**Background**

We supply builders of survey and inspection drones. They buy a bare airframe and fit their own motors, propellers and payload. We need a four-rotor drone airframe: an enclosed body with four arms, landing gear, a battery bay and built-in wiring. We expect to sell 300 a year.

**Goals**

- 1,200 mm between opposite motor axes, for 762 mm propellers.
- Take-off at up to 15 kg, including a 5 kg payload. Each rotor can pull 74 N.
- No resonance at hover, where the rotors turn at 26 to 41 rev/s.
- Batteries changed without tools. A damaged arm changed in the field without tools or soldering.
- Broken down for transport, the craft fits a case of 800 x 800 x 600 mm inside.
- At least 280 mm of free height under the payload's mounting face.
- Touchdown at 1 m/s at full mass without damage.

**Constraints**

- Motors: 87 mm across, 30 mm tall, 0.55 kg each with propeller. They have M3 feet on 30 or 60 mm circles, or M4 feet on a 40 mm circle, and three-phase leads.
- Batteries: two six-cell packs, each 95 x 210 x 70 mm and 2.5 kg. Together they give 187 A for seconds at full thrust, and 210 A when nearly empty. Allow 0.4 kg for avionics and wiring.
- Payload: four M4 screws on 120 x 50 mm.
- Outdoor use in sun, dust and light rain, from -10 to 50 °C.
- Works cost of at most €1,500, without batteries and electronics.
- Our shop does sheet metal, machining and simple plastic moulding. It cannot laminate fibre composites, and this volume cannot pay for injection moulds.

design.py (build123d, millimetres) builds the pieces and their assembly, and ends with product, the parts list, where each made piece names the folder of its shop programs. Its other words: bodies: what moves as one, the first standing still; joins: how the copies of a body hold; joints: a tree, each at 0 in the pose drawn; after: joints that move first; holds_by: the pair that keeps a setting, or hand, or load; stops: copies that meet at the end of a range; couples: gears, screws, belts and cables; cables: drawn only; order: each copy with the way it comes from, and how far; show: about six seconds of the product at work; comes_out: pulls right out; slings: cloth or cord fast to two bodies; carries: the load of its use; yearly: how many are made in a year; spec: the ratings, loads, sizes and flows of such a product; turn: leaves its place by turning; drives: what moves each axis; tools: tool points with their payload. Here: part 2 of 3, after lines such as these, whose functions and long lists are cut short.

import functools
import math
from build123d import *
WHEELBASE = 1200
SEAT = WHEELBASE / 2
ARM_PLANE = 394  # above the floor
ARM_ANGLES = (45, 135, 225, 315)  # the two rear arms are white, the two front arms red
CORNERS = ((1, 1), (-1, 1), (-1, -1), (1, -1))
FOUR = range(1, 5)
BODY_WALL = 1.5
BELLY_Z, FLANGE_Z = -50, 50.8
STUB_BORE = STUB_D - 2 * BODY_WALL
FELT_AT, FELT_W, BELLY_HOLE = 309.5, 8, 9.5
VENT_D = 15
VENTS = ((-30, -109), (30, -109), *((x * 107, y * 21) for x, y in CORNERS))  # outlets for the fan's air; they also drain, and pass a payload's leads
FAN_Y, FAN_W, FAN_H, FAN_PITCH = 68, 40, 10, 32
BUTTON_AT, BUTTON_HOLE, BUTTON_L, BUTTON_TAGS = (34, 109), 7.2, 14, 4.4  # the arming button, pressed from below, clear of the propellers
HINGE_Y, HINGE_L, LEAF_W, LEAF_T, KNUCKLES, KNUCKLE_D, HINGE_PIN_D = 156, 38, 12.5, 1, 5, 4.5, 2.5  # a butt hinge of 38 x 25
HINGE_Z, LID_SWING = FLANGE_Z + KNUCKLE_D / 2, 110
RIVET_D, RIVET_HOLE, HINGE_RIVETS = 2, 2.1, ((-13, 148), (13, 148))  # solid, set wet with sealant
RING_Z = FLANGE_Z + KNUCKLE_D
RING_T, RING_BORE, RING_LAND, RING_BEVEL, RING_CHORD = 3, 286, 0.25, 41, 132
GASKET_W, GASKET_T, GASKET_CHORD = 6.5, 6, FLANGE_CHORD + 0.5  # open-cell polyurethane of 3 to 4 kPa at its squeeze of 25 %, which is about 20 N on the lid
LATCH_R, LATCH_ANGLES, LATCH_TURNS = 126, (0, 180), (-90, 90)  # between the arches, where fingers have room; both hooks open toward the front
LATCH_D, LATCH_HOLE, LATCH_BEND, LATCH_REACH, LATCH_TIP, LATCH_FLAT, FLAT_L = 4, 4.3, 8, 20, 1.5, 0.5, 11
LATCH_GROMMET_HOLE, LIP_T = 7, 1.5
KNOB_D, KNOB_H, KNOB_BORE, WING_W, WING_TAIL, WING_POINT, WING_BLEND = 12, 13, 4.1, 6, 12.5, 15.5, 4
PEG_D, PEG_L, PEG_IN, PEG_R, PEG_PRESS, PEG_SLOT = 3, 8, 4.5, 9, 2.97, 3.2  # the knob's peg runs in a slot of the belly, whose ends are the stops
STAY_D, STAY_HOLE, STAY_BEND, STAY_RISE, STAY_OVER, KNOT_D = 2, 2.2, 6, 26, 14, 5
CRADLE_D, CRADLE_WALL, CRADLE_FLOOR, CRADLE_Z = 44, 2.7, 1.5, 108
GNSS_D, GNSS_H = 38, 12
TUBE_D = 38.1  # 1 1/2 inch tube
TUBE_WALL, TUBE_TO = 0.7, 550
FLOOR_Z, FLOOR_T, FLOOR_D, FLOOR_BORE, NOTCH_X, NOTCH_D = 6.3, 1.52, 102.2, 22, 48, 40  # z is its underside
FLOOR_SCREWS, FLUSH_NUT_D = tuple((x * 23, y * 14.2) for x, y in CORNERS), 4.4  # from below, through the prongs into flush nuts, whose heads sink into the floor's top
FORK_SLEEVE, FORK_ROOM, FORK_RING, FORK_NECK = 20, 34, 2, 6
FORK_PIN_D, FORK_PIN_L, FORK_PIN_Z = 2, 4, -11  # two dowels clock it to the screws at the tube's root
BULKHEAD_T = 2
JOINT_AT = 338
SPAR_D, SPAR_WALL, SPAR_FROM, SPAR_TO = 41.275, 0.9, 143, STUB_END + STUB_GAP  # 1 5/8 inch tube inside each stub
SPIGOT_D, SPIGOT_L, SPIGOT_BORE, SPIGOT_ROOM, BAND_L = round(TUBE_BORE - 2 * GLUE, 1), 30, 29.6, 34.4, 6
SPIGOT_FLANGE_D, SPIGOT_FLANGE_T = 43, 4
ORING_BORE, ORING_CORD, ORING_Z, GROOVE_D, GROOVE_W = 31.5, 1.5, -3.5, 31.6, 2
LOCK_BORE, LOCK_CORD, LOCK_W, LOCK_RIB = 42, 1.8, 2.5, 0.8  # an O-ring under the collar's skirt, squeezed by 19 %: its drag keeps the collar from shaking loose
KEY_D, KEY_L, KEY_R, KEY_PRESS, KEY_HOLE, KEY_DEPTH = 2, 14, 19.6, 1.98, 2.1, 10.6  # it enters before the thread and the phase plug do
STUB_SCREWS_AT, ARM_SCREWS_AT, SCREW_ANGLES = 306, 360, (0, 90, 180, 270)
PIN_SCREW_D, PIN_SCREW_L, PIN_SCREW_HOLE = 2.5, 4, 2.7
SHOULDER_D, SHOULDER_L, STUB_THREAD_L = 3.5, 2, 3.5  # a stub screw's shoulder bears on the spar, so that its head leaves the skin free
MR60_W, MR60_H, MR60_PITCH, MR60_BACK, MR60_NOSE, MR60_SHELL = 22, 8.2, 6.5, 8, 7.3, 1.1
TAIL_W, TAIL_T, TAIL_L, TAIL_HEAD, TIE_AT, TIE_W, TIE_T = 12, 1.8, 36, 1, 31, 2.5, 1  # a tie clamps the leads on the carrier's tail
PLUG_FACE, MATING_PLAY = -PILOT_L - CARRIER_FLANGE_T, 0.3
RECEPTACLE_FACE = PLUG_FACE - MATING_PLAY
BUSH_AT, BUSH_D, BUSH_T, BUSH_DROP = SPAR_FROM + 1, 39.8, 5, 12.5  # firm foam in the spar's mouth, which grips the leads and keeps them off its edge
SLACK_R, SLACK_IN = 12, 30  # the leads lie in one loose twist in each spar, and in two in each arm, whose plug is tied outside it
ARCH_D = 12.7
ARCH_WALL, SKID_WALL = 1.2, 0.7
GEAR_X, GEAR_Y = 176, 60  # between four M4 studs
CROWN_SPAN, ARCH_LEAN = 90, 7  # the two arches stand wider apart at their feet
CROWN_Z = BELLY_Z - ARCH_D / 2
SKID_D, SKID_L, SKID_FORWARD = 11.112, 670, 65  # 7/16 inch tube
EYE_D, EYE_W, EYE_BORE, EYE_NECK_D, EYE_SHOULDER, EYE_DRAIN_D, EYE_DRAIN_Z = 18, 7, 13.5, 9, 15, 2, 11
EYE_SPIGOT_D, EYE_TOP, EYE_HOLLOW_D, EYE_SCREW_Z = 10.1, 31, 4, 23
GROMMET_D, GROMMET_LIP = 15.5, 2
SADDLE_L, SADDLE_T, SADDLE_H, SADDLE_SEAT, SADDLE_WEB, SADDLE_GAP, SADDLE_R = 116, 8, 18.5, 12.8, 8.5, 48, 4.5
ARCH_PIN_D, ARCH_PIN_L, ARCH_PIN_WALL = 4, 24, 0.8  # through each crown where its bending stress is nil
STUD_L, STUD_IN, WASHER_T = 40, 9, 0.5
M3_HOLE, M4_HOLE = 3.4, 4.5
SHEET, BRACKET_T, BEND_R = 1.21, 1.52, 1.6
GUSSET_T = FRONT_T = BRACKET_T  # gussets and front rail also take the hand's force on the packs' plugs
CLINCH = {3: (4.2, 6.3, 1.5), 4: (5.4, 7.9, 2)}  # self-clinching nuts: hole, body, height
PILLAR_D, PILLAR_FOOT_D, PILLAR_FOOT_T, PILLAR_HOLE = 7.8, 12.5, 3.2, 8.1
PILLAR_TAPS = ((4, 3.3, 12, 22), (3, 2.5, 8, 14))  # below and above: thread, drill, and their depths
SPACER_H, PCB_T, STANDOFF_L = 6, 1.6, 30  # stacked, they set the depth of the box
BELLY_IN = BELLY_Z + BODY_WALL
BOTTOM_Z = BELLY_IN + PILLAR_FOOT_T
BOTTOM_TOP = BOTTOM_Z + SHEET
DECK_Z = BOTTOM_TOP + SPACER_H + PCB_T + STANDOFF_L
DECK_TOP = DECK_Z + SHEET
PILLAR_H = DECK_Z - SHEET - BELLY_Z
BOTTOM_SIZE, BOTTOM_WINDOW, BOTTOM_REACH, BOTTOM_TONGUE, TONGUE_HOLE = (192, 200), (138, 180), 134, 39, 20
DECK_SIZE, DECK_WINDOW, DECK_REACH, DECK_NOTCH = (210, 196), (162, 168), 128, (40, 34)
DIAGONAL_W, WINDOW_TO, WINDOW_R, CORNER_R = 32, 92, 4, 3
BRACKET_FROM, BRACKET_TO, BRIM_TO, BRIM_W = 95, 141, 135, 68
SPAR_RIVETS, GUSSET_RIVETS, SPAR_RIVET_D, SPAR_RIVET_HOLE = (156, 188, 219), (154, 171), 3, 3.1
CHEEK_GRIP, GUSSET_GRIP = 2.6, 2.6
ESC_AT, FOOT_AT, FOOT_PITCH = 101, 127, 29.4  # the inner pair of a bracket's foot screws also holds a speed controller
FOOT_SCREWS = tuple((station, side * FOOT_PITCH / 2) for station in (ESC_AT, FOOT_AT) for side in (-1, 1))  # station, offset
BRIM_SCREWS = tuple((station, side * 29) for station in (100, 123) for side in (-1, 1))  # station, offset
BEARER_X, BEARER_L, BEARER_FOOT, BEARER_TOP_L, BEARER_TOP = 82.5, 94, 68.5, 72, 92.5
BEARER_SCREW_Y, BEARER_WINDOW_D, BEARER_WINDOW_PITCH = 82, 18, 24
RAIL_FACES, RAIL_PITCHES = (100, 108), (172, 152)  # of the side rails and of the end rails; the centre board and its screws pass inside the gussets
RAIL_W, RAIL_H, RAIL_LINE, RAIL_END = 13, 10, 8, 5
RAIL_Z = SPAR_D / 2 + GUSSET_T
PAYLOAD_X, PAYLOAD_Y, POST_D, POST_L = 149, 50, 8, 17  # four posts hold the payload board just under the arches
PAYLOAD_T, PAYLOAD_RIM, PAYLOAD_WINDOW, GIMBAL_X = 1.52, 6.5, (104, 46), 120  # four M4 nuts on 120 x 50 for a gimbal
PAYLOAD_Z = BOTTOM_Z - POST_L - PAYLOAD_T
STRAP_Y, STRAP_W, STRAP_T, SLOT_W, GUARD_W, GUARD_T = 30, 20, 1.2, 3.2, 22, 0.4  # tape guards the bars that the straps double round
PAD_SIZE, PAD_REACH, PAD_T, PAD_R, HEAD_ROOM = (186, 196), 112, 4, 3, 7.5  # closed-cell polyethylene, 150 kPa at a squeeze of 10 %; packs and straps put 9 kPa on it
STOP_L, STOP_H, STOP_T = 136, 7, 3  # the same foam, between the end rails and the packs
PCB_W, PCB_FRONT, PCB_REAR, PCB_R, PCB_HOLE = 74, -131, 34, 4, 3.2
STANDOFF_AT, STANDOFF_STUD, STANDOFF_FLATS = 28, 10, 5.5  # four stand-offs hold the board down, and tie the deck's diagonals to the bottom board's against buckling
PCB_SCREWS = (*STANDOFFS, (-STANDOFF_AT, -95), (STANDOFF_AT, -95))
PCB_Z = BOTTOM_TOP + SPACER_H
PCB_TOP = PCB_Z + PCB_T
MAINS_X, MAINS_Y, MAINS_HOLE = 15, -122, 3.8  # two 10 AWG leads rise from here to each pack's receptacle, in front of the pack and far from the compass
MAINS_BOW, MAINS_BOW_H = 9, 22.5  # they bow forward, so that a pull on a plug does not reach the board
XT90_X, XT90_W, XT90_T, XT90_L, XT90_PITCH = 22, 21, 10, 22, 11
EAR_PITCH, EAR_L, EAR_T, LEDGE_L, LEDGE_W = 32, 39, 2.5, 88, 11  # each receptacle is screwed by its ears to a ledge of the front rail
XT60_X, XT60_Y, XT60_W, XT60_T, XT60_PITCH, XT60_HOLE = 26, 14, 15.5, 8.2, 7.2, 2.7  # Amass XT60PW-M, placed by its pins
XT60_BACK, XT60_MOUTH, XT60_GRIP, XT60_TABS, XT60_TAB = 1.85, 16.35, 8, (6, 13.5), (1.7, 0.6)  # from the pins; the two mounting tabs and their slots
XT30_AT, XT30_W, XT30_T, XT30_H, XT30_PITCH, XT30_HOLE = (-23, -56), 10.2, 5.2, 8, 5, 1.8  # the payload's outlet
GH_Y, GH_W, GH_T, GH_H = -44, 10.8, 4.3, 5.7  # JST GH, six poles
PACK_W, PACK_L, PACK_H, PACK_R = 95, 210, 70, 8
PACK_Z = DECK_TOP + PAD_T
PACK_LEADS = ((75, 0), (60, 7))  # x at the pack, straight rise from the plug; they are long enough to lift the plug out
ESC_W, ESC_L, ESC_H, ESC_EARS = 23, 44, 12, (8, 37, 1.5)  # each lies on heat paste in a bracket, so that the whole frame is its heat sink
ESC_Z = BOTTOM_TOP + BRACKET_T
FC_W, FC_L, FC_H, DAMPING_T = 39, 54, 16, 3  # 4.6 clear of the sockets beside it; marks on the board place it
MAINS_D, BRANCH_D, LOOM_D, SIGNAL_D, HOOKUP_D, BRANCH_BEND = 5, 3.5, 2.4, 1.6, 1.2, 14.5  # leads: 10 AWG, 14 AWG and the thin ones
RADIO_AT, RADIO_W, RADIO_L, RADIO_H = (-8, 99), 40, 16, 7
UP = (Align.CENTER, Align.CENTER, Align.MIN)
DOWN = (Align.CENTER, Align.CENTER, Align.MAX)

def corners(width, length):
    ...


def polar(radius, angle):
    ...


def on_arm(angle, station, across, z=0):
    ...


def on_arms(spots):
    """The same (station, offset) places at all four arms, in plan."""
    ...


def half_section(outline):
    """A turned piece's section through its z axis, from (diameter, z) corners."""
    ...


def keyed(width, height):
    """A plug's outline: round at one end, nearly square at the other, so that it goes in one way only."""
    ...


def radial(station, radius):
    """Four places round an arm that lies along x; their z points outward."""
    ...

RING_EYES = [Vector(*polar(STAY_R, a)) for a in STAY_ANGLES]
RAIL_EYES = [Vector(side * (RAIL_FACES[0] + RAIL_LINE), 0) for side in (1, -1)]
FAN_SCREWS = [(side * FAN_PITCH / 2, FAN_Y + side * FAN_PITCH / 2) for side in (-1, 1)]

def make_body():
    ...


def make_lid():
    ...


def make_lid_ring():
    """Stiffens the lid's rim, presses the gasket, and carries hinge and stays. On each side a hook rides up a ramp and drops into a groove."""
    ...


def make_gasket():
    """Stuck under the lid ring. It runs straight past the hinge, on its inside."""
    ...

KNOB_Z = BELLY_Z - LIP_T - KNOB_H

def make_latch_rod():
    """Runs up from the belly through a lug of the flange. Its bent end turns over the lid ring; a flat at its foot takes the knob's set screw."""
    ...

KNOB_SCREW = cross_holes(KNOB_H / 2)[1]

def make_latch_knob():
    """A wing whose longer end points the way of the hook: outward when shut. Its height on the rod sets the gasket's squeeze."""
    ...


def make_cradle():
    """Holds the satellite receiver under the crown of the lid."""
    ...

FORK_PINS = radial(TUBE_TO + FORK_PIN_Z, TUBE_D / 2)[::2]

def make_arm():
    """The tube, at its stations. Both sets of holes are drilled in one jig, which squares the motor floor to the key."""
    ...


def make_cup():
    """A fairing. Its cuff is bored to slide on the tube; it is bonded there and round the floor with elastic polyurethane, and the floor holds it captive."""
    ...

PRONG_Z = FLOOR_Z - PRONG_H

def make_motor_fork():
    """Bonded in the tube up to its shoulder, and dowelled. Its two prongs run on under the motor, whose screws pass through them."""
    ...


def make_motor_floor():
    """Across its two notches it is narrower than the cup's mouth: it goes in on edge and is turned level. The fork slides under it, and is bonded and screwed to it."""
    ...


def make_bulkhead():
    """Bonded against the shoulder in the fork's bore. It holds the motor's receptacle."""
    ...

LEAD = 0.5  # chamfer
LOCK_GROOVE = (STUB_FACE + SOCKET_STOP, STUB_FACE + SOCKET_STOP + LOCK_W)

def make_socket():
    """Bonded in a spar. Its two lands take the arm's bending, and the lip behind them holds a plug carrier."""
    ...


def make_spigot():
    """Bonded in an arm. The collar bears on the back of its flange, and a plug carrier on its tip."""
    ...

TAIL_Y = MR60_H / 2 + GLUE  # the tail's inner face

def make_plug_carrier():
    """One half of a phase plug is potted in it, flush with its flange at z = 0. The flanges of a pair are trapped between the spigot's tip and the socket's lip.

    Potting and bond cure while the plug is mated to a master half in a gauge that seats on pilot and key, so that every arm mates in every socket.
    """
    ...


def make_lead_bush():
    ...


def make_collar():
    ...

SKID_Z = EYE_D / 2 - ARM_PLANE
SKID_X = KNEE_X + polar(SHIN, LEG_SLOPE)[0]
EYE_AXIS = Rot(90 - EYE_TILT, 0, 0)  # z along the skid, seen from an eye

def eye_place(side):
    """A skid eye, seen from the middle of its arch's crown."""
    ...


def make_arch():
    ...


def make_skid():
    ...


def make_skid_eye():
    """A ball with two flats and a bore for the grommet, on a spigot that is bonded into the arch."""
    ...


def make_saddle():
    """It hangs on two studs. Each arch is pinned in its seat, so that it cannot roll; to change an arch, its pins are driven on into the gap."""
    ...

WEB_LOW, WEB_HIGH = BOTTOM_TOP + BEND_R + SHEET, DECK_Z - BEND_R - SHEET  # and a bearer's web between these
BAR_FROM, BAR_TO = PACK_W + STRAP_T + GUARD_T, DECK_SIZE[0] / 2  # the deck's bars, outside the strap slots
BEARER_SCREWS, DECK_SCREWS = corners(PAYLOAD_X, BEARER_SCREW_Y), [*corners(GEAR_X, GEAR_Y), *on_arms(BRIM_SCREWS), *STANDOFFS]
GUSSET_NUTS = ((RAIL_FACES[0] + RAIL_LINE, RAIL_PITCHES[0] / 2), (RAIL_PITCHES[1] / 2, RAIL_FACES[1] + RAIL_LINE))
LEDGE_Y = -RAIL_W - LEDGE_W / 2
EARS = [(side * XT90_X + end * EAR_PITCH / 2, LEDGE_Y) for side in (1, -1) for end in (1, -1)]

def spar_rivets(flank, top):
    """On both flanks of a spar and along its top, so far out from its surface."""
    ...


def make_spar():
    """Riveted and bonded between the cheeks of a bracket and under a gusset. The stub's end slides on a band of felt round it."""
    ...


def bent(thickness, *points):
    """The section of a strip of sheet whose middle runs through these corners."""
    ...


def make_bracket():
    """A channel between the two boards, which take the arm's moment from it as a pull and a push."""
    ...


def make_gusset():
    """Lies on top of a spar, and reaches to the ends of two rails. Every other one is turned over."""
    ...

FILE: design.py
def rail_web(pitch, thickness=SHEET, ledge=False, eye=False):
    """In plan, up to its bend. The ledge has a notch for each pack's receptacle. The eye takes a stay of the lid."""
    with BuildSketch() as web:
        with Locations((0, -RAIL_W)):
            Rectangle(pitch + 2 * RAIL_END, RAIL_W - BEND_R - thickness, align=(Align.CENTER, Align.MIN))
        if ledge:
            with Locations((0, LEDGE_Y)):
                Rectangle(LEDGE_L, LEDGE_W)
                with GridLocations(2 * XT90_X, 0, 2, 1):
                    Rectangle(XT90_W + LEAD, LEDGE_W, mode=Mode.SUBTRACT)
        fillet([v for v in web.vertices() if v.Y < 1 - RAIL_W and (abs(v.X) > LEDGE_L / 2 - 1 or v.Y < LEDGE_Y)], CORNER_R)
        with Locations((pitch / 2, -RAIL_LINE), (-pitch / 2, -RAIL_LINE)):
            Circle(M3_HOLE / 2, mode=Mode.SUBTRACT)
        if ledge:
            with Locations(*EARS):
                Circle(CLINCH[3][0] / 2, mode=Mode.SUBTRACT)
        if eye:
            with Locations((0, -RAIL_LINE)):
                Circle(STAY_HOLE / 2, mode=Mode.SUBTRACT)
    return web.sketch


def angle_rail(pitch, thickness=SHEET, ledge=False, eye=False):
    """An angle between two gussets. Under the rotors' thrust it is a strut, which takes half of an arm's moment past the bracket. Its flange stops the packs."""
    with BuildPart() as rail:
        with BuildSketch(Plane.YZ):
            add(bent(thickness, (-2 * BEND_R - thickness, thickness / 2), (-thickness / 2, thickness / 2), (-thickness / 2, thickness - RAIL_H)))
        extrude(amount=pitch / 2 + RAIL_END, both=True)
        extrude(rail_web(pitch, thickness, ledge, eye), thickness, dir=(0, 0, 1))
    return rail.part


def make_side_rail():
    return angle_rail(RAIL_PITCHES[0], eye=True)


def make_rear_rail():
    return angle_rail(RAIL_PITCHES[1])


def make_front_rail():
    return angle_rail(RAIL_PITCHES[1], FRONT_T, ledge=True)


def bearer_web():
    """By y and height, between its two bends."""
    with BuildSketch() as web:
        Polygon((0, WEB_LOW), (BEARER_L / 2, WEB_LOW), (BEARER_L / 2, WEB_LOW + 2 * CORNER_R), (BEARER_TOP_L / 2, WEB_HIGH - 2 * CORNER_R), (BEARER_TOP_L / 2, WEB_HIGH), (0, WEB_HIGH), align=None)
        mirror(about=Plane.YZ)
        with Locations((0, (WEB_LOW + WEB_HIGH) / 2)), GridLocations(BEARER_WINDOW_PITCH, 0, 3, 1):
            Circle(BEARER_WINDOW_D / 2, mode=Mode.SUBTRACT)
    return web.sketch


def make_bearer():
    """A Z between two brackets. Its foot is screwed to the bottom board over the payload's posts, and its top lies between two pillars and the centre board."""
    middle, low, high = BEARER_X - SHEET / 2, BOTTOM_TOP + SHEET / 2, DECK_Z - SHEET / 2
    with BuildPart() as bearer:
        with BuildSketch(Plane.YZ.offset(BEARER_X)):
            add(bearer_web())
        extrude(amount=SHEET, dir=(-1, 0, 0))
        for length, points in ((BEARER_L, ((BEARER_FOOT, low), (middle, low), (middle, WEB_LOW + BEND_R))), (BEARER_TOP_L, ((BEARER_TOP, high), (middle, high), (middle, WEB_HIGH - BEND_R)))):
            with BuildSketch(Plane.XZ):
                add(bent(SHEET, *points))
            extrude(amount=length / 2, both=True)
        for size, x, pitch, z in ((CLINCH[4][0], PAYLOAD_X / 2, PAYLOAD_Y, low), (M3_HOLE, PAYLOAD_X / 2, BEARER_SCREW_Y, low), (M3_HOLE, GEAR_X / 2, GEAR_Y, high)):
            with Locations((x, 0, z)), GridLocations(0, pitch, 1, 2):
                Cylinder(size / 2, SHEET, mode=Mode.SUBTRACT)
    return bearer.part


def board_windows(window):
    """They leave a rim, and two diagonals that tie opposite arms together."""
    with BuildSketch() as windows:
        Rectangle(*window)
        Rectangle(2 * WINDOW_TO, 2 * WINDOW_TO, rotation=ARM_ANGLES[0], mode=Mode.INTERSECT)
        for angle in ARM_ANGLES[:2]:
            Rectangle(WHEELBASE, DIAGONAL_W, rotation=angle, mode=Mode.SUBTRACT)
        fillet(windows.vertices(), WINDOW_R)
    return windows.sketch


def board_outline(size, window, reach, width):
    """A board with a tongue at each arm."""
    with BuildSketch() as outline:
        Rectangle(*size)
        Rectangle(2 * reach, 2 * reach, rotation=ARM_ANGLES[0], mode=Mode.INTERSECT)
        for angle in ARM_ANGLES[:2]:
            Rectangle(2 * reach, width, rotation=angle)
        fillet(outline.vertices(), CORNER_R)
        add(board_windows(window), mode=Mode.SUBTRACT)
    return outline.sketch


def make_bottom_board():
    """Bonded on the pillars' feet. It carries the distribution board."""
    with BuildPart() as board:
        extrude(board_outline(BOTTOM_SIZE, BOTTOM_WINDOW, BOTTOM_REACH, BOTTOM_TONGUE), SHEET, dir=(0, 0, 1))
        for size, places in ((PILLAR_HOLE, corners(GEAR_X, GEAR_Y)), (M4_HOLE, corners(PAYLOAD_X, PAYLOAD_Y)), (CLINCH[3][0], [*on_arms(FOOT_SCREWS), *PCB_SCREWS, *BEARER_SCREWS]),
                             (TONGUE_HOLE, on_arms([((ESC_AT + FOOT_AT) / 2, 0)]))):
            with Locations(*places):
                Hole(size / 2)
    return board.part


def make_centre_board():
    """The deck that the packs are strapped to. A notch in each tongue lies open over a controller's phase plugs."""
    with BuildPart() as board:
        with BuildSketch() as outline:
            add(board_outline(DECK_SIZE, DECK_WINDOW, DECK_REACH, BRIM_W))
            with PolarLocations(DECK_REACH, 4, ARM_ANGLES[0]):
                SlotOverall(*DECK_NOTCH, mode=Mode.SUBTRACT)
            with Locations(*corners(2 * BAR_FROM - SLOT_W, 2 * STRAP_Y)):
                SlotCenterToCenter(GUARD_W, SLOT_W, rotation=90, mode=Mode.SUBTRACT)
        extrude(amount=SHEET)
        with Locations(*DECK_SCREWS):
            Hole(M3_HOLE / 2)
    return board.part


def make_payload_board():
    with BuildPart() as board:
        with BuildSketch():
            RectangleRounded(PAYLOAD_X + 2 * PAYLOAD_RIM, PAYLOAD_Y + 2 * PAYLOAD_RIM, PAYLOAD_RIM)
            RectangleRounded(*PAYLOAD_WINDOW, WINDOW_R, mode=Mode.SUBTRACT)
        extrude(amount=PAYLOAD_T)
        for size, across in ((M4_HOLE, PAYLOAD_X), (CLINCH[4][0], GIMBAL_X)):
            with Locations(*corners(across, PAYLOAD_Y)):
                Hole(size / 2)
    return board.part


def make_pillar():
    """Its end passes the belly and bears on a saddle, so that no plastic is clamped. It is tapped for the gear stud below and the centre board's screw above."""
    foot = BODY_WALL + PILLAR_FOOT_T
    below, above = ([(0, deep + 0.3 * drill), (drill, deep), (drill, tapped), (size, tapped), (size, 0)] for size, drill, tapped, deep in PILLAR_TAPS)
    outside = [(PILLAR_D, 0), (PILLAR_D, BODY_WALL), (PILLAR_FOOT_D, BODY_WALL), (PILLAR_FOOT_D, foot), (PILLAR_D, foot), (PILLAR_D, PILLAR_H)]
    with BuildPart() as pillar:
        revolve(half_section(below + outside + [(d, PILLAR_H - z) for d, z in above[::-1]]), Axis.Z)
    return pillar.part


def foam_pad(width, length, thickness):
    with BuildPart() as pad:
        with BuildSketch():
            RectangleRounded(width, length, PAD_R)
        extrude(amount=thickness)
    return pad.part


def make_pack_pad():
    """Covers the deck under both packs, and keeps them 2.3 above the screws' heads, which stand in its holes and notches."""
    half = PAD_SIZE[0] / 2
    heads = [(x, y) for x, y in DECK_SCREWS if abs(x) < half and abs(y) < PAD_SIZE[1] / 2]
    with BuildPart() as pad:
        with BuildSketch() as outline:
            Rectangle(*PAD_SIZE)
            Rectangle(2 * PAD_REACH, 2 * PAD_REACH, rotation=ARM_ANGLES[0], mode=Mode.INTERSECT)
            with Locations([(x + math.copysign(HEAD_ROOM / 2, x), y) for x, y in heads if abs(x) > half - HEAD_ROOM]):
                Rectangle(2 * HEAD_ROOM, HEAD_ROOM, mode=Mode.SUBTRACT)
            fillet(outline.vertices(), PAD_R / 2)
            with Locations([(x, y) for x, y in heads if abs(x) < half - HEAD_ROOM]):
                Circle(HEAD_ROOM / 2, mode=Mode.SUBTRACT)
            add(board_windows(DECK_WINDOW), mode=Mode.SUBTRACT)
        extrude(amount=PAD_T)
    return pad.part


def make_stop_pad():
    return foam_pad(STOP_L, STOP_H, STOP_T)


def make_damping_pad():
    return foam_pad(FC_W - 4, FC_L - 4, DAMPING_T)


def make_distribution_board():
    with BuildPart() as board:
        with BuildSketch():
            with Locations((0, (PCB_FRONT + PCB_REAR) / 2)):
                RectangleRounded(PCB_W, PCB_REAR - PCB_FRONT, PCB_R)
        extrude(amount=PCB_T)
        with Locations(*PCB_SCREWS):
            Hole(PCB_HOLE / 2)
        with Locations((-MAINS_X, MAINS_Y), (MAINS_X, MAINS_Y)), GridLocations(XT90_PITCH, 0, 2, 1):
            Hole(MAINS_HOLE / 2)
        with GridLocations(2 * XT60_X, 2 * XT60_Y, 2, 2), GridLocations(0, XT60_PITCH, 1, 2):
            Hole(XT60_HOLE / 2)
        with Locations(XT30_AT), GridLocations(XT30_PITCH, 0, 2, 1):
            Hole(XT30_HOLE / 2)
        with BuildSketch(), GridLocations(2 * (XT60_X + XT60_TABS[0]), 2 * XT60_Y, 2, 2), GridLocations(0, XT60_TABS[1], 1, 2):
            SlotOverall(*XT60_TAB)
        extrude(amount=PCB_T, mode=Mode.SUBTRACT)
    return board.part


# ---------------------------------------------------------------- bought parts

def make_button_screw(d, length):
    """ISO 7380."""
    head_d, head_h, key = {2.5: (4.7, 1.4, 1.5), 3: (5.7, 1.65, 2), 4: (7.6, 2.2, 2.5)}[d]
    with BuildPart() as screw:
        with BuildSketch(Plane.XZ):
            with BuildLine():
                Polyline((0.2 * head_d, head_h), (0, head_h), (0, -length), (0.38 * d, -length), (d / 2, 0.12 * d - length), (d / 2, 0), (head_d / 2, 0), (head_d / 2, 0.15 * head_h))
                RadiusArc((head_d / 2, 0.15 * head_h), (0.2 * head_d, head_h), -0.5 * head_d)
            make_face()
        revolve(axis=Axis.Z)
        with BuildSketch(Plane.XY.offset(head_h)):
            RegularPolygon(key / 2, 6, major_radius=False)
        extrude(amount=-0.6 * head_h, mode=Mode.SUBTRACT)
    return screw.part


def make_rod(d, length, align=UP):
    with BuildPart() as rod:
        Cylinder(d / 2, length, align=align)
        chamfer(rod.edges().filter_by(GeomType.CIRCLE), 0.1 * d)
    return rod.part


def make_sleeve(bore, d, length):
    with BuildPart() as sleeve:
        Cylinder(d / 2, length, align=UP)
        Hole(bore / 2)
    return sleeve.part


def make_shoulder_screw():
    with BuildPart() as screw:
        add(make_button_screw(PIN_SCREW_D, SHOULDER_L + STUB_THREAD_L))
        Cylinder(SHOULDER_D / 2, SHOULDER_L, align=DOWN)
    return screw.part


def make_rivet(d, grip):
    with BuildPart() as rivet:
        with BuildSketch(Plane.XZ):
            with BuildLine():
                rim, rise = 0.875 * d, 0.6 * d
                Polyline((rim, 0), (d / 2, 0), (d / 2, -grip), (rim, -grip))
                TangentArc((0, -grip - rise), (rim, -grip), tangent=(1, 0))
                Line((0, -grip - rise), (0, rise))
                TangentArc((0, rise), (rim, 0), tangent=(1, 0))
            make_face()
        revolve(axis=Axis.Z)
    return rivet.part


def make_lock_nut():
    """ISO 10511 M3."""
    with BuildPart() as nut:
        with BuildSketch():
            RegularPolygon(5.5 / 2, 6, major_radius=False)
        extrude(amount=2.4)
        Cylinder(2.6, 4, align=UP)
        Hole(1.5)
    return nut.part


def make_standoff():
    """Hexagonal, with an M3 stud below and an M3 hole above."""
    with BuildPart() as standoff:
        with BuildSketch():
            RegularPolygon(STANDOFF_FLATS / 2, 6, major_radius=False)
        extrude(amount=STANDOFF_L)
        Cylinder(1.5, STANDOFF_STUD, align=DOWN)
        with Locations((0, 0, STANDOFF_L)):
            Hole(1.5, STANDOFF_STUD)
    return standoff.part


def make_clinch_nut(d):
    shank, body, height = CLINCH[d]
    with BuildPart() as nut:
        revolve(half_section([(d, -0.9), (shank, -0.9), (shank, 0), (body, 0), (body, height), (d, height)]), Axis.Z)
    return nut.part


KNOB_SCREW_L = 4


def make_set_screw():
    """ISO 4026 M3."""
    with BuildPart() as screw:
        Cylinder(1.5, KNOB_SCREW_L, align=DOWN)
        chamfer(screw.edges().sort_by(Axis.Z)[0], LEAD)
        with BuildSketch():
            RegularPolygon(0.75, 6, major_radius=False)
        extrude(amount=-1.5, mode=Mode.SUBTRACT)
    return screw.part


def make_wing_nut():
    """DIN 315 M4."""
    with BuildPart() as nut:
        Cone(4, 3.2, 5.2, align=UP)
        with BuildSketch(Plane.XZ) as wings:
            Polygon((3, 1.8), (10, 7.5), (10, 10.4), (6, 10.4), (2.6, 5.2), align=None)
            fillet(wings.vertices().group_by(Axis.Y)[-1], 1.5)
            mirror(about=Plane.YZ)
        extrude(amount=0.8, both=True)
        Hole(2)
    return nut.part


def make_oring(bore, cord):
    with BuildPart() as ring:
        Torus((bore + cord) / 2, cord / 2)
    return ring.part


def make_grommet(bore, groove_d, groove_w, d, lip):
    with BuildPart() as grommet:
        half = [(bore, groove_w / 2 + lip), (d - lip, groove_w / 2 + lip), (d, groove_w / 2 + lip / 2), (d, groove_w / 2), (groove_d, groove_w / 2)]
        revolve(half_section(half + [(across, -z) for across, z in half[::-1]]), Axis.Z)
    return grommet.part


def make_skid_plug():
    with BuildPart() as plug:
        shank = SKID_D - 2 * SKID_WALL + 0.2
        revolve(half_section([(0, 1.5), (SKID_D - 2, 1.5), (SKID_D, 0.6), (SKID_D, 0), (shank, 0), (shank, -7), (shank - 2, -8), (shank - 4, -8), (shank - 4, 0), (0, 0)]), Axis.Z)
    return plug.part


def make_hinge_half(upper):
    """One flat leaf of the butt hinge, with every other knuckle; the lower one holds the pin."""
    pitch, z = HINGE_L / KNUCKLES, RING_Z - LEAF_T if upper else FLANGE_Z
    with BuildPart() as leaf:
        with BuildSketch(Plane.YZ):
            with Locations((HINGE_Y, HINGE_Z)):
                Circle(KNUCKLE_D / 2)
            with Locations((HINGE_Y, z)):
                Rectangle(LEAF_W, LEAF_T, align=(Align.MAX, Align.MIN))
        extrude(amount=HINGE_L / 2, both=True)
        with Locations((0, HINGE_Y, HINGE_Z)):
            with GridLocations(2 * pitch, 0, KNUCKLES // 2 + upper, 1):
                Box(pitch + 0.1, KNUCKLE_D + 0.4, 2 * KNUCKLE_D, mode=Mode.SUBTRACT)
            Cylinder(HINGE_PIN_D / 2 + 0.03 * upper, HINGE_L, rotation=(0, 90, 0), mode=Mode.SUBTRACT if upper else Mode.ADD)
        with Locations([(x, y, z) for x, y in HINGE_RIVETS]):
            Hole(RIVET_HOLE / 2, 2 * LEAF_T)
    return leaf.part


def make_stay():
    """A cord with a knot under a side rail and one on a lug of the ring. It hangs in a bight behind the latch rod, and is taut when the lid is open."""
    on_rail, on_ring = RAIL_EYES[0], RING_EYES[0]
    span, hinge, rail_top = (on_ring - on_rail).length, Vector(0, HINGE_Y, HINGE_Z), RAIL_Z + SHEET
    lifted = hinge + (on_ring + Vector(0, 0, RING_Z) - hinge).rotate(Axis.X, -LID_SWING)
    free = (lifted - on_rail - Vector(0, 0, rail_top)).length
    high = rail_top + STAY_RISE
    low = (STAY_RISE + high + RING_Z + span - 2 * (4 - math.pi) * STAY_BEND - free) / 2
    knots = [(0, RAIL_Z - KNOT_D / 2), (span, RING_Z + RING_T + KNOT_D / 2)]
    with BuildPart() as stay:
        with BuildLine(Plane.XZ) as path:
            FilletPolyline(knots[0], (0, high), (STAY_OVER, high), (STAY_OVER, low), (span, low), knots[1], radius=STAY_BEND)
        with BuildSketch(Plane.XY.offset(knots[0][1])):
            Circle(STAY_D / 2)
        sweep(path=path.wire())
        with Locations([(x, 0, z) for x, z in knots]):
            Sphere(KNOT_D / 2)
    return stay.part


def make_nosed_plug(width, height, back, nose):
    """The half of a power plug whose nose enters the other's shell; z = 0 is the face where they meet."""
    with BuildPart() as plug:
        extrude(keyed(width, height), -back)
        extrude(keyed(width - 2 * MR60_SHELL, height - 2 * MR60_SHELL), nose)
    return plug.part


def make_shell_plug(width, height, length, nose):
    """The half of a power plug with the shell; z = 0 is its mouth."""
    with BuildPart() as plug:
        extrude(keyed(width, height), length)
        extrude(keyed(width - 2 * MR60_SHELL + 0.1, height - 2 * MR60_SHELL + 0.1), nose + 0.2, mode=Mode.SUBTRACT)
    return plug.part


def make_panel_plug():
    """An XT90 shell with two ears, flush with its mouth."""
    with BuildPart() as plug:
        with BuildSketch():
            SlotOverall(EAR_L, XT90_T)
            add(keyed(XT90_W - MR60_SHELL, XT90_T - MR60_SHELL), mode=Mode.SUBTRACT)
            with GridLocations(EAR_PITCH, 0, 2, 1):
                Circle(M3_HOLE / 2, mode=Mode.SUBTRACT)
        extrude(amount=EAR_T)
        add(make_shell_plug(XT90_W, XT90_T, XT90_L, 10))
    return plug.part


def make_case(width, length, height, radius):
    """A bought unit in a plain case."""
    with BuildPart() as case:
        with BuildSketch():
            RectangleRounded(width, length, radius)
        extrude(amount=height)
        chamfer(case.edges().group_by(Axis.Z)[-1], radius / 4)
    return case.part


def make_controller():
    """A speed controller, with an ear on each side of its base."""
    with BuildPart() as controller:
        add(make_case(ESC_L, ESC_W, ESC_H, 3))
        Box(*ESC_EARS, align=UP)
        with GridLocations(0, FOOT_PITCH, 1, 2):
            Hole(M3_HOLE / 2)
    return controller.part


def make_band(across, height, thickness, width):
    """A strap, tie or tape, drawn tight round a block that stands on z = 0."""
    with BuildPart() as band:
        with BuildSketch(Plane.XZ):
            with Locations((0, height / 2)):
                RectangleRounded(across + 2 * thickness, height + 2 * thickness, thickness)
                Rectangle(across, height, mode=Mode.SUBTRACT)
        extrude(amount=width / 2, both=True)
    return band.part


def make_strap():
    """It runs over both packs, and each end doubles back round a taped bar of the centre board."""
    with BuildPart() as strap:
        with Locations((0, 0, DECK_Z)):
            add(make_band(2 * PACK_W, PACK_Z + PACK_H - DECK_Z, STRAP_T, STRAP_W))
            Box(2 * PACK_W, STRAP_W, STRAP_T, align=DOWN, mode=Mode.SUBTRACT)
        with Locations([(side * (BAR_FROM + BAR_TO) / 2, 0, DECK_Z - GUARD_T) for side in (-1, 1)]):
            add(make_band(BAR_TO - BAR_FROM + 2 * GUARD_T, SHEET + 2 * GUARD_T, STRAP_T, STRAP_W))
    return strap.part


def make_fan():
    with BuildPart() as fan:
        with BuildSketch():
            RectangleRounded(FAN_W, FAN_W, CORNER_R)
            Circle(FAN_W / 2 - 1, mode=Mode.SUBTRACT)
            Circle(FAN_W / 4)
            Rectangle(FAN_W, 2)
            Rectangle(2, FAN_W)
        extrude(amount=FAN_H)
        with GridLocations(FAN_PITCH, FAN_PITCH, 2, 2):
            Hole(M3_HOLE / 2)
    return fan.part


def make_button():
    with BuildPart() as button:
        revolve(half_section([(0, -BUTTON_L), (9.5, -BUTTON_L), (9.5, -BODY_WALL), (7, -BODY_WALL), (7, 3), (4, 3), (4, 8), (0, 8)]), Axis.Z)
        with Locations((0, 0, -BUTTON_L)), GridLocations(BUTTON_TAGS, 0, 2, 1):
            Box(1.6, 0.6, 5.1, align=DOWN)
    return button.part


def make_button_nut():
    with BuildPart() as nut:
        with BuildSketch():
            RegularPolygon(5, 6, major_radius=False)
        extrude(amount=2)
        Hole(3.5)
    return nut.part


# ---------------------------------------------------------------- places

HUB = Pos(0, 0, ARM_PLANE)
FLIP = Rot(180, 0, 0)
ARMS = [HUB * Rot(0, 0, a) for a in ARM_ANGLES]
SIDES = [HUB * Rot(0, 0, turn) for turn in (0, 180)]
ALONG = Plane.YZ.location  # z along the arm, y upward
COUPLINGS = [arm * Pos(JOINT_AT, 0, 0) * ALONG for arm in ARMS]
FORKS = [arm * Pos(TUBE_TO, 0, 0) * ALONG for arm in ARMS]
CHEEK_SPOTS, GUSSET_SPOTS = spar_rivets(BRACKET_T, GUSSET_T)
FOOT_POINTS, BRIM_POINTS = ([HUB * Pos(x, y) for x, y in on_arms(spots)] for spots in (FOOT_SCREWS, BRIM_SCREWS))
ESC_POINTS, HEEL_POINTS = ([HUB * Pos(x, y) for x, y in on_arms(spots)] for spots in (FOOT_SCREWS[:2], FOOT_SCREWS[2:]))
BEARER_POINTS = [HUB * Pos(x, y) for x, y in BEARER_SCREWS]
GUSSETS = [HUB * Pos(0, 0, RAIL_Z - GUSSET_T / 2) * Rot(90 - 90 * y, 90 - 90 * x, 0) for x, y in CORNERS]

RAIL_POINTS = [HUB * Pos(sx * x, sy * y, RAIL_Z) for sx, sy in CORNERS for x, y in GUSSET_NUTS]
RAIL_TOPS = [thickness for sx, sy in CORNERS for thickness in (SHEET, FRONT_T if sy < 0 else SHEET)]
RAILS = [HUB * Rot(0, 0, 90 * k) * Pos(0, -RAIL_FACES[1 - k % 2], RAIL_Z) for k in range(4)]  # front, right, rear, left
CARRIERS = [place * half for place in COUPLINGS for half in (Pos(0, 0, RECEPTACLE_FACE) * FLIP, Pos(0, 0, PLUG_FACE))]  # in the socket, in the spigot
CROWNS = [HUB * Rot(0, 0, turn) * Pos(0, CROWN_SPAN / 2, CROWN_Z) * Rot(ARCH_LEAN, 0, 0) for turn in (180, 0)]
EYES = [crown * eye_place(side) for crown in CROWNS for side in (-1, 1)]
STUDS = [HUB * Pos(x, y) for x, y in corners(GEAR_X, GEAR_Y)]
SADDLE_ENDS = [HUB * Pos(x * GEAR_X / 2, y * SADDLE_L / 2, CROWN_Z) * Rot(90 * y, 0, 0) for x, y in CORNERS]
PAYLOAD_POINTS = [HUB * Pos(x, y) for x, y in corners(PAYLOAD_X, PAYLOAD_Y)]
PCB_POINTS = [HUB * Pos(x, y) for x, y in PCB_SCREWS]
BOARD_NUTS = FOOT_POINTS + PCB_POINTS + BEARER_POINTS
XT60_Z, XT90_Y, XT90_Z = PCB_TOP + XT60_T / 2, LEDGE_Y - RAIL_FACES[1], RAIL_Z + FRONT_T + EAR_T
XT60S = [HUB * Pos(0, y * XT60_Y, XT60_Z) * Rot(0, 0, 90 + 90 * x) * Pos(-XT60_X - XT60_MOUTH, 0, 0) * ALONG for x, y in CORNERS]
XT90S = [HUB * Plane((side * XT90_X, XT90_Y, XT90_Z), x_dir=(side, 0, 0), z_dir=(0, 0, -1)).location for side in (1, -1)]
SKIDS = [HUB * Pos(side * SKID_X, -SKID_FORWARD, SKID_Z) for side in (-1, 1)]
WASHER_Z = BELLY_Z - SADDLE_H - WASHER_T
LATCHES = [HUB * Rot(0, 0, a) * Pos(LATCH_R, 0, KNOB_Z) for a in LATCH_ANGLES]
STAYS = [HUB * Plane(on_rail, x_dir=on_ring - on_rail, z_dir=(0, 0, 1)).location for on_rail, on_ring in zip(RAIL_EYES, RING_EYES)]
FC_Z, FAN_TOP = PCB_TOP + DAMPING_T, BELLY_IN + FAN_H
BUTTON = HUB * Pos(*BUTTON_AT, BELLY_Z) * FLIP

if __name__ == "__main__":
    arm, cup, fork, motor_floor, bulkhead = make_arm(), make_cup(), make_motor_fork(), make_motor_floor(), make_bulkhead()
    socket, spigot, collar, carrier, bush = make_socket(), make_spigot(), make_collar(), make_plug_carrier(), make_lead_bush()
    spar, bracket, gusset, side_rail, bearer, pillar, stop_pad = make_spar(), make_bracket(), make_gusset(), make_side_rail(), make_bearer(), make_pillar(), make_stop_pad()
    arch, skid, eye, saddle, arch_pin = make_arch(), make_skid(), make_skid_eye(), make_saddle(), make_sleeve(ARCH_PIN_D - 2 * ARCH_PIN_WALL, ARCH_PIN_D, ARCH_PIN_L)
    stub_screw, pin_screw, flush_nut, felt = make_shoulder_screw(), make_button_screw(PIN_SCREW_D, PIN_SCREW_L), make_sleeve(3, FLUSH_NUT_D, FLOOR_T), make_sleeve(SPAR_D, STUB_BORE, FELT_W)
    m3x5, m3x6, m3x8, m3x10, m3x16, m4x25 = (make_button_screw(*size) for size in ((3, 5), (3, 6), (3, 8), (3, 10), (3, 16), (4, 25)))
    m3_clinch, m4_clinch, lock_nut, spacer, post = make_clinch_nut(3), make_clinch_nut(4), make_lock_nut(), make_sleeve(PCB_HOLE, 6, SPACER_H), make_sleeve(4.3, POST_D, POST_L)
    key, fork_pin, oring, lock_ring = make_rod(KEY_D, KEY_L), make_rod(FORK_PIN_D, FORK_PIN_L), make_oring(ORING_BORE, ORING_CORD), make_oring(LOCK_BORE, LOCK_CORD)
    stud, washer, wing_nut = make_rod(4, STUD_L, DOWN), make_sleeve(4.3, 9, WASHER_T), make_wing_nut()
    latch_rod, knob, peg, set_screw = make_latch_rod(), make_latch_knob(), make_rod(PEG_D, PEG_L), make_set_screw()
    flange_rivet, ring_rivet, stay = make_rivet(RIVET_D, LEAF_T + BODY_WALL), make_rivet(RIVET_D, LEAF_T + RING_T), make_stay()
    spar_rivet, gusset_rivet = make_rivet(SPAR_RIVET_D, CHEEK_GRIP), make_rivet(SPAR_RIVET_D, GUSSET_GRIP)
    latch_grommet, vent = make_grommet(LATCH_D - 0.3, LATCH_GROMMET_HOLE, BODY_WALL, 11, LIP_T), make_grommet(12, VENT_D, BODY_WALL, 19, LIP_T)
    grommet, skid_plug = make_grommet(SKID_D - 0.2, EYE_BORE, EYE_W, GROMMET_D, GROMMET_LIP), make_skid_plug()
    mr60_f, mr60_m = make_nosed_plug(MR60_W, MR60_H, MR60_BACK, MR60_NOSE), make_shell_plug(MR60_W, MR60_H, 2 * MR60_BACK, MR60_NOSE)
    xt60_socket, xt60_plug = make_shell_plug(XT60_W, XT60_T, XT60_BACK + XT60_MOUTH, 7.5), make_nosed_plug(XT60_W, XT60_T, XT60_GRIP, 7.5)
    xt90_socket, xt90_plug = make_panel_plug(), make_nosed_plug(XT90_W, XT90_T, XT90_L, 10)
    pack, esc = make_case(PACK_W, PACK_L, PACK_H, PACK_R), make_controller()
    standoff, strap, guard, tie = make_standoff(), make_strap(), make_band(BAR_TO - BAR_FROM, SHEET, GUARD_T, GUARD_W), make_band(TAIL_W, TAIL_T + BRANCH_D, TIE_T, TIE_W)
    assembly = Compound(children=[
        HUB * make_body(),  # Body-1
        HUB * make_lid(),  # Lid-1
        HUB * Pos(0, 0, RING_Z) * make_lid_ring(),  # Lid ring-1
        HUB * Pos(0, 0, RING_Z - GASKET_T) * make_gasket(),  # Gasket-1
        HUB * make_hinge_half(False),  # Hinge frame-1
        HUB * make_hinge_half(True),  # Hinge leaf-1
        *[HUB * Pos(x, y, FLANGE_Z + LEAF_T) * flange_rivet for x, y in HINGE_RIVETS],  # Flange rivet
        *[HUB * Pos(x, y, RING_Z + RING_T) * ring_rivet for x, y in HINGE_RIVETS],  # Ring rivet
        *[place * stay for place in STAYS],  # Lid stay
        *[place * latch_rod for place in LATCHES],  # Latch rod
        *[place * knob for place in LATCHES],  # Latch knob
        *[place * Pos(-PEG_R, 0, KNOB_H - PEG_IN) * peg for place in LATCHES],  # Knob peg
        *[place * KNOB_SCREW * Pos(0, 0, LATCH_D / 2 - LATCH_FLAT + KNOB_SCREW_L) * set_screw for place in LATCHES],  # Knob screw
        *[place * Pos(0, 0, KNOB_H + LIP_T + BODY_WALL / 2) * latch_grommet for place in LATCHES],  # Latch grommet
        HUB * Pos(0, 0, CRADLE_Z) * make_cradle(),  # Receiver cradle-1
        HUB * Pos(0, 0, CRADLE_Z + CRADLE_FLOOR) * make_case(GNSS_D, GNSS_D, GNSS_H, GNSS_D / 2 - 0.1),  # Satellite receiver-1
        *[place * arm for place in ARMS[:2]],  # White arm
        *[place * arm for place in ARMS[2:]],  # Red arm
        *[place * Pos(SEAT, 0, 0) * cup for place in ARMS[:2]],  # White cup
        *[place * Pos(SEAT, 0, 0) * cup for place in ARMS[2:]],  # Red cup
        *[place * fork for place in FORKS],  # Motor fork
        *[place * spot * Pos(0, 0, -FORK_PIN_L) * fork_pin for place in ARMS for spot in FORK_PINS],  # Fork pin
        *[place * Pos(SEAT, 0, FLOOR_Z) * motor_floor for place in ARMS],  # Motor floor
        *[place * Pos(SEAT + x, y, FLOOR_Z) * flush_nut for place in ARMS for x, y in FLOOR_SCREWS],  # Floor nut
        *[place * Pos(SEAT + x, y, PRONG_Z) * FLIP * m3x10 for place in ARMS for x, y in FLOOR_SCREWS],  # Floor screw
        *[place * Pos(0, 0, -FORK_RING - BULKHEAD_T) * bulkhead for place in FORKS],  # Bulkhead
        *[place * Pos(0, 0, -FORK_RING) * mr60_f for place in FORKS],  # Motor receptacle
        *[place * socket for place in COUPLINGS],  # Socket
        *[place * spigot for place in COUPLINGS],  # Spigot
        *[place * collar for place in COUPLINGS],  # Collar
        *[place * Pos(0, KEY_R, SPIGOT_FLANGE_T - KEY_L) * key for place in COUPLINGS],  # Key pin
        *[place * Pos(0, 0, ORING_Z) * oring for place in COUPLINGS],  # O-ring
        *[place * Pos(0, 0, sum(LOCK_GROOVE) / 2) * lock_ring for place in COUPLINGS],  # Lock ring
        *[place * carrier for place in CARRIERS[::2]],  # Socket carrier
        *[place * carrier for place in CARRIERS[1::2]],  # Spigot carrier
        *[place * Pos(0, -TAIL_Y - TAIL_T, TIE_AT) * Rot(-90, 0, 0) * tie for place in CARRIERS],  # Cable tie
        *[place * Pos(0, 0, RECEPTACLE_FACE) * mr60_f for place in COUPLINGS],  # Stub receptacle
        *[place * Pos(0, 0, PLUG_FACE) * mr60_m for place in COUPLINGS],  # Arm plug
        *[place * spot * stub_screw for place in ARMS for spot in radial(STUB_SCREWS_AT, SPAR_D / 2 + SHOULDER_L)],  # Stub screw
        *[place * spot * pin_screw for place in ARMS for spot in radial(ARM_SCREWS_AT, TUBE_D / 2)],  # Arm screw
        *[place * arch for place in CROWNS],  # Arch
        *[place * eye for place in EYES],  # Skid eye
        *[place * Pos(0, -ARCH_D / 2, EYE_SCREW_Z) * Rot(90, 0, 0) * pin_screw for place in EYES],  # Eye screw
        *[place * EYE_AXIS * grommet for place in EYES],  # Skid grommet
        *[place * skid for place in SKIDS],  # Skid
        *[place * Rot(90 * end, 0, 0) * Pos(0, 0, SKID_L / 2) * skid_plug for place in SKIDS for end in (1, -1)],  # Skid plug
        *[place * Pos(0, 0, BELLY_IN + STUD_IN) * stud for place in STUDS],  # Gear stud
        *[HUB * Pos(side * GEAR_X / 2, 0, BELLY_Z) * ALONG * saddle for side in (-1, 1)],  # Saddle
        *[place * arch_pin for place in SADDLE_ENDS],  # Arch pin
        *[place * Pos(0, 0, WASHER_Z) * washer for place in STUDS],  # Gear washer
        *[place * Pos(0, 0, WASHER_Z) * FLIP * wing_nut for place in STUDS],  # Wing nut
        *[HUB * Pos(x, y, BELLY_Z + BODY_WALL / 2) * vent for x, y in VENTS],  # Belly grommet
        *[place * Pos(0, 0, BELLY_Z) * pillar for place in STUDS],  # Pillar
        HUB * Pos(0, 0, BOTTOM_Z) * make_bottom_board(),  # Bottom board-1
        *[place * Pos(0, 0, BOTTOM_Z) * FLIP * m3_clinch for place in BOARD_NUTS],  # Board nut
        *[place * bracket for place in ARMS],  # Bracket
        *[place * spar for place in ARMS],  # Spar
        *[place * spot * spar_rivet for place in ARMS for spot in CHEEK_SPOTS],  # Spar rivet
        *[place * Pos(FELT_AT, 0, 0) * ALONG * felt for place in ARMS],  # Felt band
        *[place * Pos(BUSH_AT, 0, 0) * ALONG * bush for place in ARMS],  # Lead bush
        *[place * gusset for place in GUSSETS],  # Gusset
        *[place * spot * gusset_rivet for place in ARMS for spot in GUSSET_SPOTS],  # Gusset rivet
        *[place * Pos(0, 0, -GUSSET_T) * FLIP * m3_clinch for place in RAIL_POINTS],  # Gusset nut
        RAILS[0] * make_front_rail(),  # Front rail-1
        RAILS[2] * make_rear_rail(),  # Rear rail-1
        *[place * side_rail for place in RAILS[1::2]],  # Side rail
        *[place * Pos(0, 0, top) * m3x5 for place, top in zip(RAIL_POINTS, RAIL_TOPS)],  # Rail screw
        *[place * Pos(0, 0, top - RAIL_H + STOP_H / 2) * Rot(-90, 0, 0) * stop_pad for place, top in zip(RAILS[::2], (FRONT_T, SHEET))],  # Stop pad
        *[RAILS[0] * Pos(x, y) * FLIP * m3_clinch for x, y in EARS],  # Ledge nut
        *[RAILS[0] * Pos(x, y, FRONT_T + EAR_T) * m3x6 for x, y in EARS],  # Receptacle screw
        *[place * Pos(0, 0, ESC_Z) * m3x5 for place in HEEL_POINTS],  # Bracket screw
        *[place * Pos(0, 0, ESC_Z + ESC_EARS[2]) * m3x6 for place in ESC_POINTS],  # Controller screw
        *[place * Pos(0, 0, DECK_Z - BRACKET_T) * FLIP * m3_clinch for place in BRIM_POINTS],  # Brim nut
        *[place * bearer for place in SIDES],  # Bearer
        *[place * Pos(0, 0, BOTTOM_TOP + SHEET) * m3x5 for place in BEARER_POINTS],  # Bearer screw
        HUB * Pos(0, 0, DECK_Z) * make_centre_board(),  # Centre board-1
        *[place * Pos(0, 0, DECK_TOP) * m3x5 for place in BRIM_POINTS],  # Brim screw
        *[place * Pos(0, 0, DECK_TOP) * m3x6 for place in PCB_POINTS[:4]],  # Stand-off screw
        *[place * Pos(0, 0, DECK_TOP) * m3x8 for place in STUDS],  # Deck screw
        *[place * Pos(0, 0, BOTTOM_TOP + SHEET) * m4_clinch for place in PAYLOAD_POINTS],  # Payload nut
        *[place * Pos(0, 0, BOTTOM_Z - POST_L) * post for place in PAYLOAD_POINTS],  # Payload post
        HUB * Pos(0, 0, PAYLOAD_Z) * make_payload_board(),  # Payload board-1
        *[place * Pos(0, 0, PAYLOAD_Z) * FLIP * m4x25 for place in PAYLOAD_POINTS],  # Payload screw
        *[HUB * Pos(x, y, PAYLOAD_Z + PAYLOAD_T) * m4_clinch for x, y in corners(GIMBAL_X, PAYLOAD_Y)],  # Gimbal nut
        HUB * Pos(0, 0, DECK_TOP) * make_pack_pad(),  # Pack pad-1
        *[HUB * Pos(x, y, DECK_Z) * guard for x, y in corners(BAR_FROM + BAR_TO, 2 * STRAP_Y)],  # Strap guard
        BUTTON * make_button(),  # Arming button-1
        BUTTON * make_button_nut(),  # Button nut-1
        HUB * Pos(0, FAN_Y, BELLY_IN) * make_fan(),  # Fan-1
        *[HUB * Pos(x, y, BELLY_Z) * FLIP * m3x16 for x, y in FAN_SCREWS],  # Fan screw
        *[HUB * Pos(x, y, FAN_TOP) * lock_nut for x, y in FAN_SCREWS],  # Fan nut
        HUB * Pos(0, 0, PCB_Z) * make_distribution_board(),  # Distribution board-1
        *[place * Pos(0, 0, PCB_TOP) * standoff for place in PCB_POINTS[:4]],  # Stand-off
        *[place * Pos(0, 0, PCB_TOP) * m3x10 for place in PCB_POINTS[4:]],  # Board screw
        *[place * Pos(0, 0, BOTTOM_TOP) * spacer for place in PCB_POINTS],  # Board spacer
        *[place * xt90_socket for place in XT90S],  # Pack receptacle
        *[place * xt90_plug for place in XT90S],  # Pack plug
        *[place * xt60_socket for place in XT60S],  # Controller receptacle
        *[place * xt60_plug for place in XT60S],  # Controller plug
        HUB * Pos(*XT30_AT, PCB_TOP + XT30_H) * make_nosed_plug(XT30_W, XT30_T, XT30_H, 5),  # Payload receptacle-1
        HUB * Pos(0, GH_Y, PCB_TOP) * make_case(GH_W, GH_T, GH_H, 0.4),  # Avionics header-1
        HUB * Pos(0, 0, PCB_TOP) * make_damping_pad(),  # Damping pad-1
        HUB * Pos(0, 0, FC_Z) * make_case(FC_W, FC_L, FC_H, 4),  # Flight controller-1
        HUB * Pos(*RADIO_AT, BOTTOM_TOP) * make_case(RADIO_W, RADIO_L, RADIO_H, 2),  # Radio receiver-1
        *[place * Pos(ESC_AT, 0, ESC_Z) * esc for place in ARMS],  # Speed controller
        *[HUB * Pos(side * PACK_W / 2, 0, PACK_Z) * pack for side in (1, -1)],  # Battery pack
        *[place * Pos(0, -STRAP_Y, 0) * strap for place in SIDES],  # Pack strap
    ])


# ---------------------------------------------------------------- harness

def lead(d, colour, *way, body="frame"):
    """A cable through (point, direction) pairs, measured from the hub; a third word names another body."""
    return {"d": d, "finish": colour + " silicone", "through": [[(*on, body)[0], [x, y, z + ARM_PLANE], list(heading)] for (x, y, z), heading, *on in way]}


def slack(angle, start, end, lane, turns=1):
    """One of three phase leads, which lie in a loose twist inside a tube between two stations."""
    def spot(t):
        radius = MR60_PITCH + (SLACK_R - MR60_PITCH) * math.sin(math.pi * t)
        return Vector(on_arm(angle, start + (end - start) * t, *polar(radius, 90 - 120 * lane + 360 * turns * t)))

    steps = 4 * turns
    return [(spot(k / steps), (spot(k / steps + 0.01) - spot(k / steps - 0.01)).normalized()) for k in range(steps + 1)]


POLES = ((-1, "black"), (1, "red"))
RISING, FALLING, REARWARD, FORWARD = (0, 0, 1), (0, 0, -1), (0, 1, 0), (0, -1, 0)
FC_REAR, ESC_FROM, ESC_MIDDLE = FC_L / 2, ESC_AT - ESC_L / 2, ESC_Z + ESC_H / 2


def swerve(start, end):
    """A rising lead steps aside in two equal arcs."""
    chord = (end - start).normalized()
    return ((start + end) / 2, 2 * chord.Z * chord - RISING), (end, RISING)


def pack_leads(side):
    """From the board up to a receptacle in a bow, and from its plug outward and round into the pack's front. None passes over the packs."""
    bend, plug_top, outward = 3 * MAINS_D, XT90_Z + XT90_L, (side, 0, 0)
    for (pole, colour), (outlet, rise) in zip(POLES, PACK_LEADS):
        foot, cup = Vector(side * (MAINS_X - pole * XT90_PITCH / 2), MAINS_Y, PCB_TOP), Vector(side * (XT90_X - pole * XT90_PITCH / 2), XT90_Y, XT90_Z - XT90_L)
        bow = Vector((foot.X + cup.X) / 2, MAINS_Y - MAINS_BOW, PCB_TOP + MAINS_BOW_H)
        yield lead(MAINS_D, colour, (foot, RISING), *swerve(foot, bow), *swerve(bow, cup))
        upright = [((cup.X, XT90_Y, plug_top + z), RISING) for z in sorted({0, rise})]
        yield lead(MAINS_D, colour, *upright, ((cup.X + side * bend, XT90_Y, plug_top + rise + bend), outward), ((side * outlet, -PACK_L / 2, plug_top + bend), REARWARD))


def arm_leads(k):
    """A controller's supply and signal, and its three phases out to the cup."""
    (sx, sy), angle = CORNERS[k - 1], ARM_ANGLES[k - 1]
    out, plug_back = on_arm(angle, 1, 0), XT60_X + XT60_MOUTH + XT60_GRIP
    for pole, colour in POLES:
        across = -pole * XT60_PITCH / 2  # plus is on the right, looking out of the socket's mouth
        yield lead(BRANCH_D, colour, ((sx * plug_back, sy * XT60_Y + sx * across, XT60_Z), (sx, 0, 0)), ((sx * (plug_back + BRANCH_BEND) - sy * across, sy * (XT60_Y + BRANCH_BEND), XT60_Z), (0, sy, 0)),
                   (on_arm(angle, ESC_FROM, across - 4 * sx * sy, ESC_MIDDLE), on_arm(angle, 1, 0.9 * sx * sy)))
    yield lead(SIGNAL_D, "white", ((sx * 15, sy * FC_REAR, FC_Z + 9), (0, sy, 0)), (on_arm(angle, ESC_FROM, 7 * sx * sy, ESC_MIDDLE), out))
    receptacle, plug, clamped = JOINT_AT + RECEPTACLE_FACE, JOINT_AT + PLUG_FACE, TAIL_Y - BRANCH_D / 2
    for lane, colour in ((-1, "blue"), (0, "yellow"), (1, "black")):
        across, tied = lane * MR60_PITCH, lane * TAIL_W / 3
        yield lead(BRANCH_D, colour, (on_arm(angle, ESC_FROM + ESC_L, across, ESC_MIDDLE + 4), on_arm(angle, 1, 0, 0.5)), (on_arm(angle, BUSH_AT + BUSH_T / 2, across, -BUSH_DROP), on_arm(angle, 1, 0, 0.2)),
                   *slack(angle, BUSH_AT + SLACK_IN, receptacle - TAIL_L - SLACK_IN, lane)[1:],
                   (on_arm(angle, receptacle - TAIL_L, tied, clamped), out), (on_arm(angle, receptacle - TIE_AT, tied, clamped), out), (on_arm(angle, receptacle - MR60_BACK, across), out))
        yield lead(BRANCH_D, colour, (on_arm(angle, plug + 2 * MR60_BACK, across), out), (on_arm(angle, plug + TIE_AT, tied, -clamped), out), (on_arm(angle, JOINT_AT + SPIGOT_L, across), out),
                   *slack(angle, JOINT_AT + SPIGOT_L + SLACK_IN, TUBE_TO - FORK_SLEEVE - SLACK_IN, lane, 2), (on_arm(angle, TUBE_TO - FORK_RING - MR60_BACK, across), out), body=f"arm {k}")


def avionics_leads():
    """To the flight controller from the board's header, the radio, the arming button, the fan and the satellite receiver."""
    header_top = PCB_TOP + GH_H
    yield lead(LOOM_D, "red", ((0, GH_Y, header_top), RISING), ((0, GH_Y + 9, header_top + 9), REARWARD), ((0, -FC_REAR, header_top + 9), REARWARD))
    yield lead(SIGNAL_D, "white", ((-10, FC_REAR, FC_Z + 8), REARWARD), ((-22, 85, FC_Z + 8), REARWARD), ((-22, RADIO_AT[1], BOTTOM_TOP + RADIO_H), FALLING))
    for pole, colour in POLES:
        yield lead(HOOKUP_D, colour, ((8 + pole, FC_REAR, FC_Z + 5), REARWARD), ((BUTTON_AT[0] + pole * BUTTON_TAGS / 2, BUTTON_AT[1] - 0.3, BELLY_Z + BUTTON_L + 3), REARWARD))
        yield lead(HOOKUP_D, colour, ((-5 + pole, FC_REAR, FC_Z + 5), REARWARD), ((-9 + pole, FAN_Y - FAN_W / 2 + 1, FAN_TOP), FALLING))
    # The receiver's lead lies in a loose bight behind the packs, which pays out as the lid opens
    yield lead(LOOM_D, "black", ((0, FC_REAR, FC_Z + 12), REARWARD), ((8, 95, FC_Z + 14), (0.3, 1, 0)), ((36, 122, -12), (1, 0.2, 0.5)), ((56, 124, 10), RISING), ((34, 127, 28), (-1, 0, 0)),
               ((-25, 127, 28), (-1, 0, 0)), ((-52, 116, 62), (0, -0.5, 1), "lid"), ((-34, 70, 100), (0.5, -0.8, 0.35), "lid"), ((0, GNSS_D / 2, CRADLE_Z + GNSS_H / 2), FORWARD, "lid"))


def harness():
    return [*pack_leads(1), *pack_leads(-1), *(cable for k in FOUR for cable in arm_leads(k)), *avionics_leads()]


# ---------------------------------------------------------------- product

def copies(name, count, first=1):
    return [f"{name}-{k}" for k in range(first, first + count)]


def put(names, way=(0, 0, 1), travel=40, **more):
    return {"put": [names] if isinstance(names, str) else names, "from": list(way), "travel": travel, **more}


def aside(name, steps, way=(0, 0, 1), travel=40, **more):
    return [{"group": name, "steps": steps}, put("@" + name, way, travel, **more)]


def z_of(place):
    return list(place.z_axis.direction)


ARM_COPIES = copies("White arm", 2) + copies("Red arm", 2)
CUP_COPIES = copies("White cup", 2) + copies("Red cup", 2)
OUTWARD = [z_of(place) for place in COUPLINGS]
BELOW = (0, 0, -1)


def share(name, k, count):
    """The copies that belong to arm k."""
    return copies(name, count, count * (k - 1) + 1)


def put_round(name, k, spots):
    return [put(copy, z_of(ARMS[k - 1] * spot), 10) for copy, spot in zip(share(name, k, len(spots)), spots)]


def carrier_steps(carrier_copy, plug_copy, tie_number, way):
    """The plug is potted in its carrier, and its leads are tied to the tail."""
    return [{"put": [carrier_copy]}, put(plug_copy, way, 20), {"put": [f"Cable tie-{tie_number}"], "in_place": "tied"}]
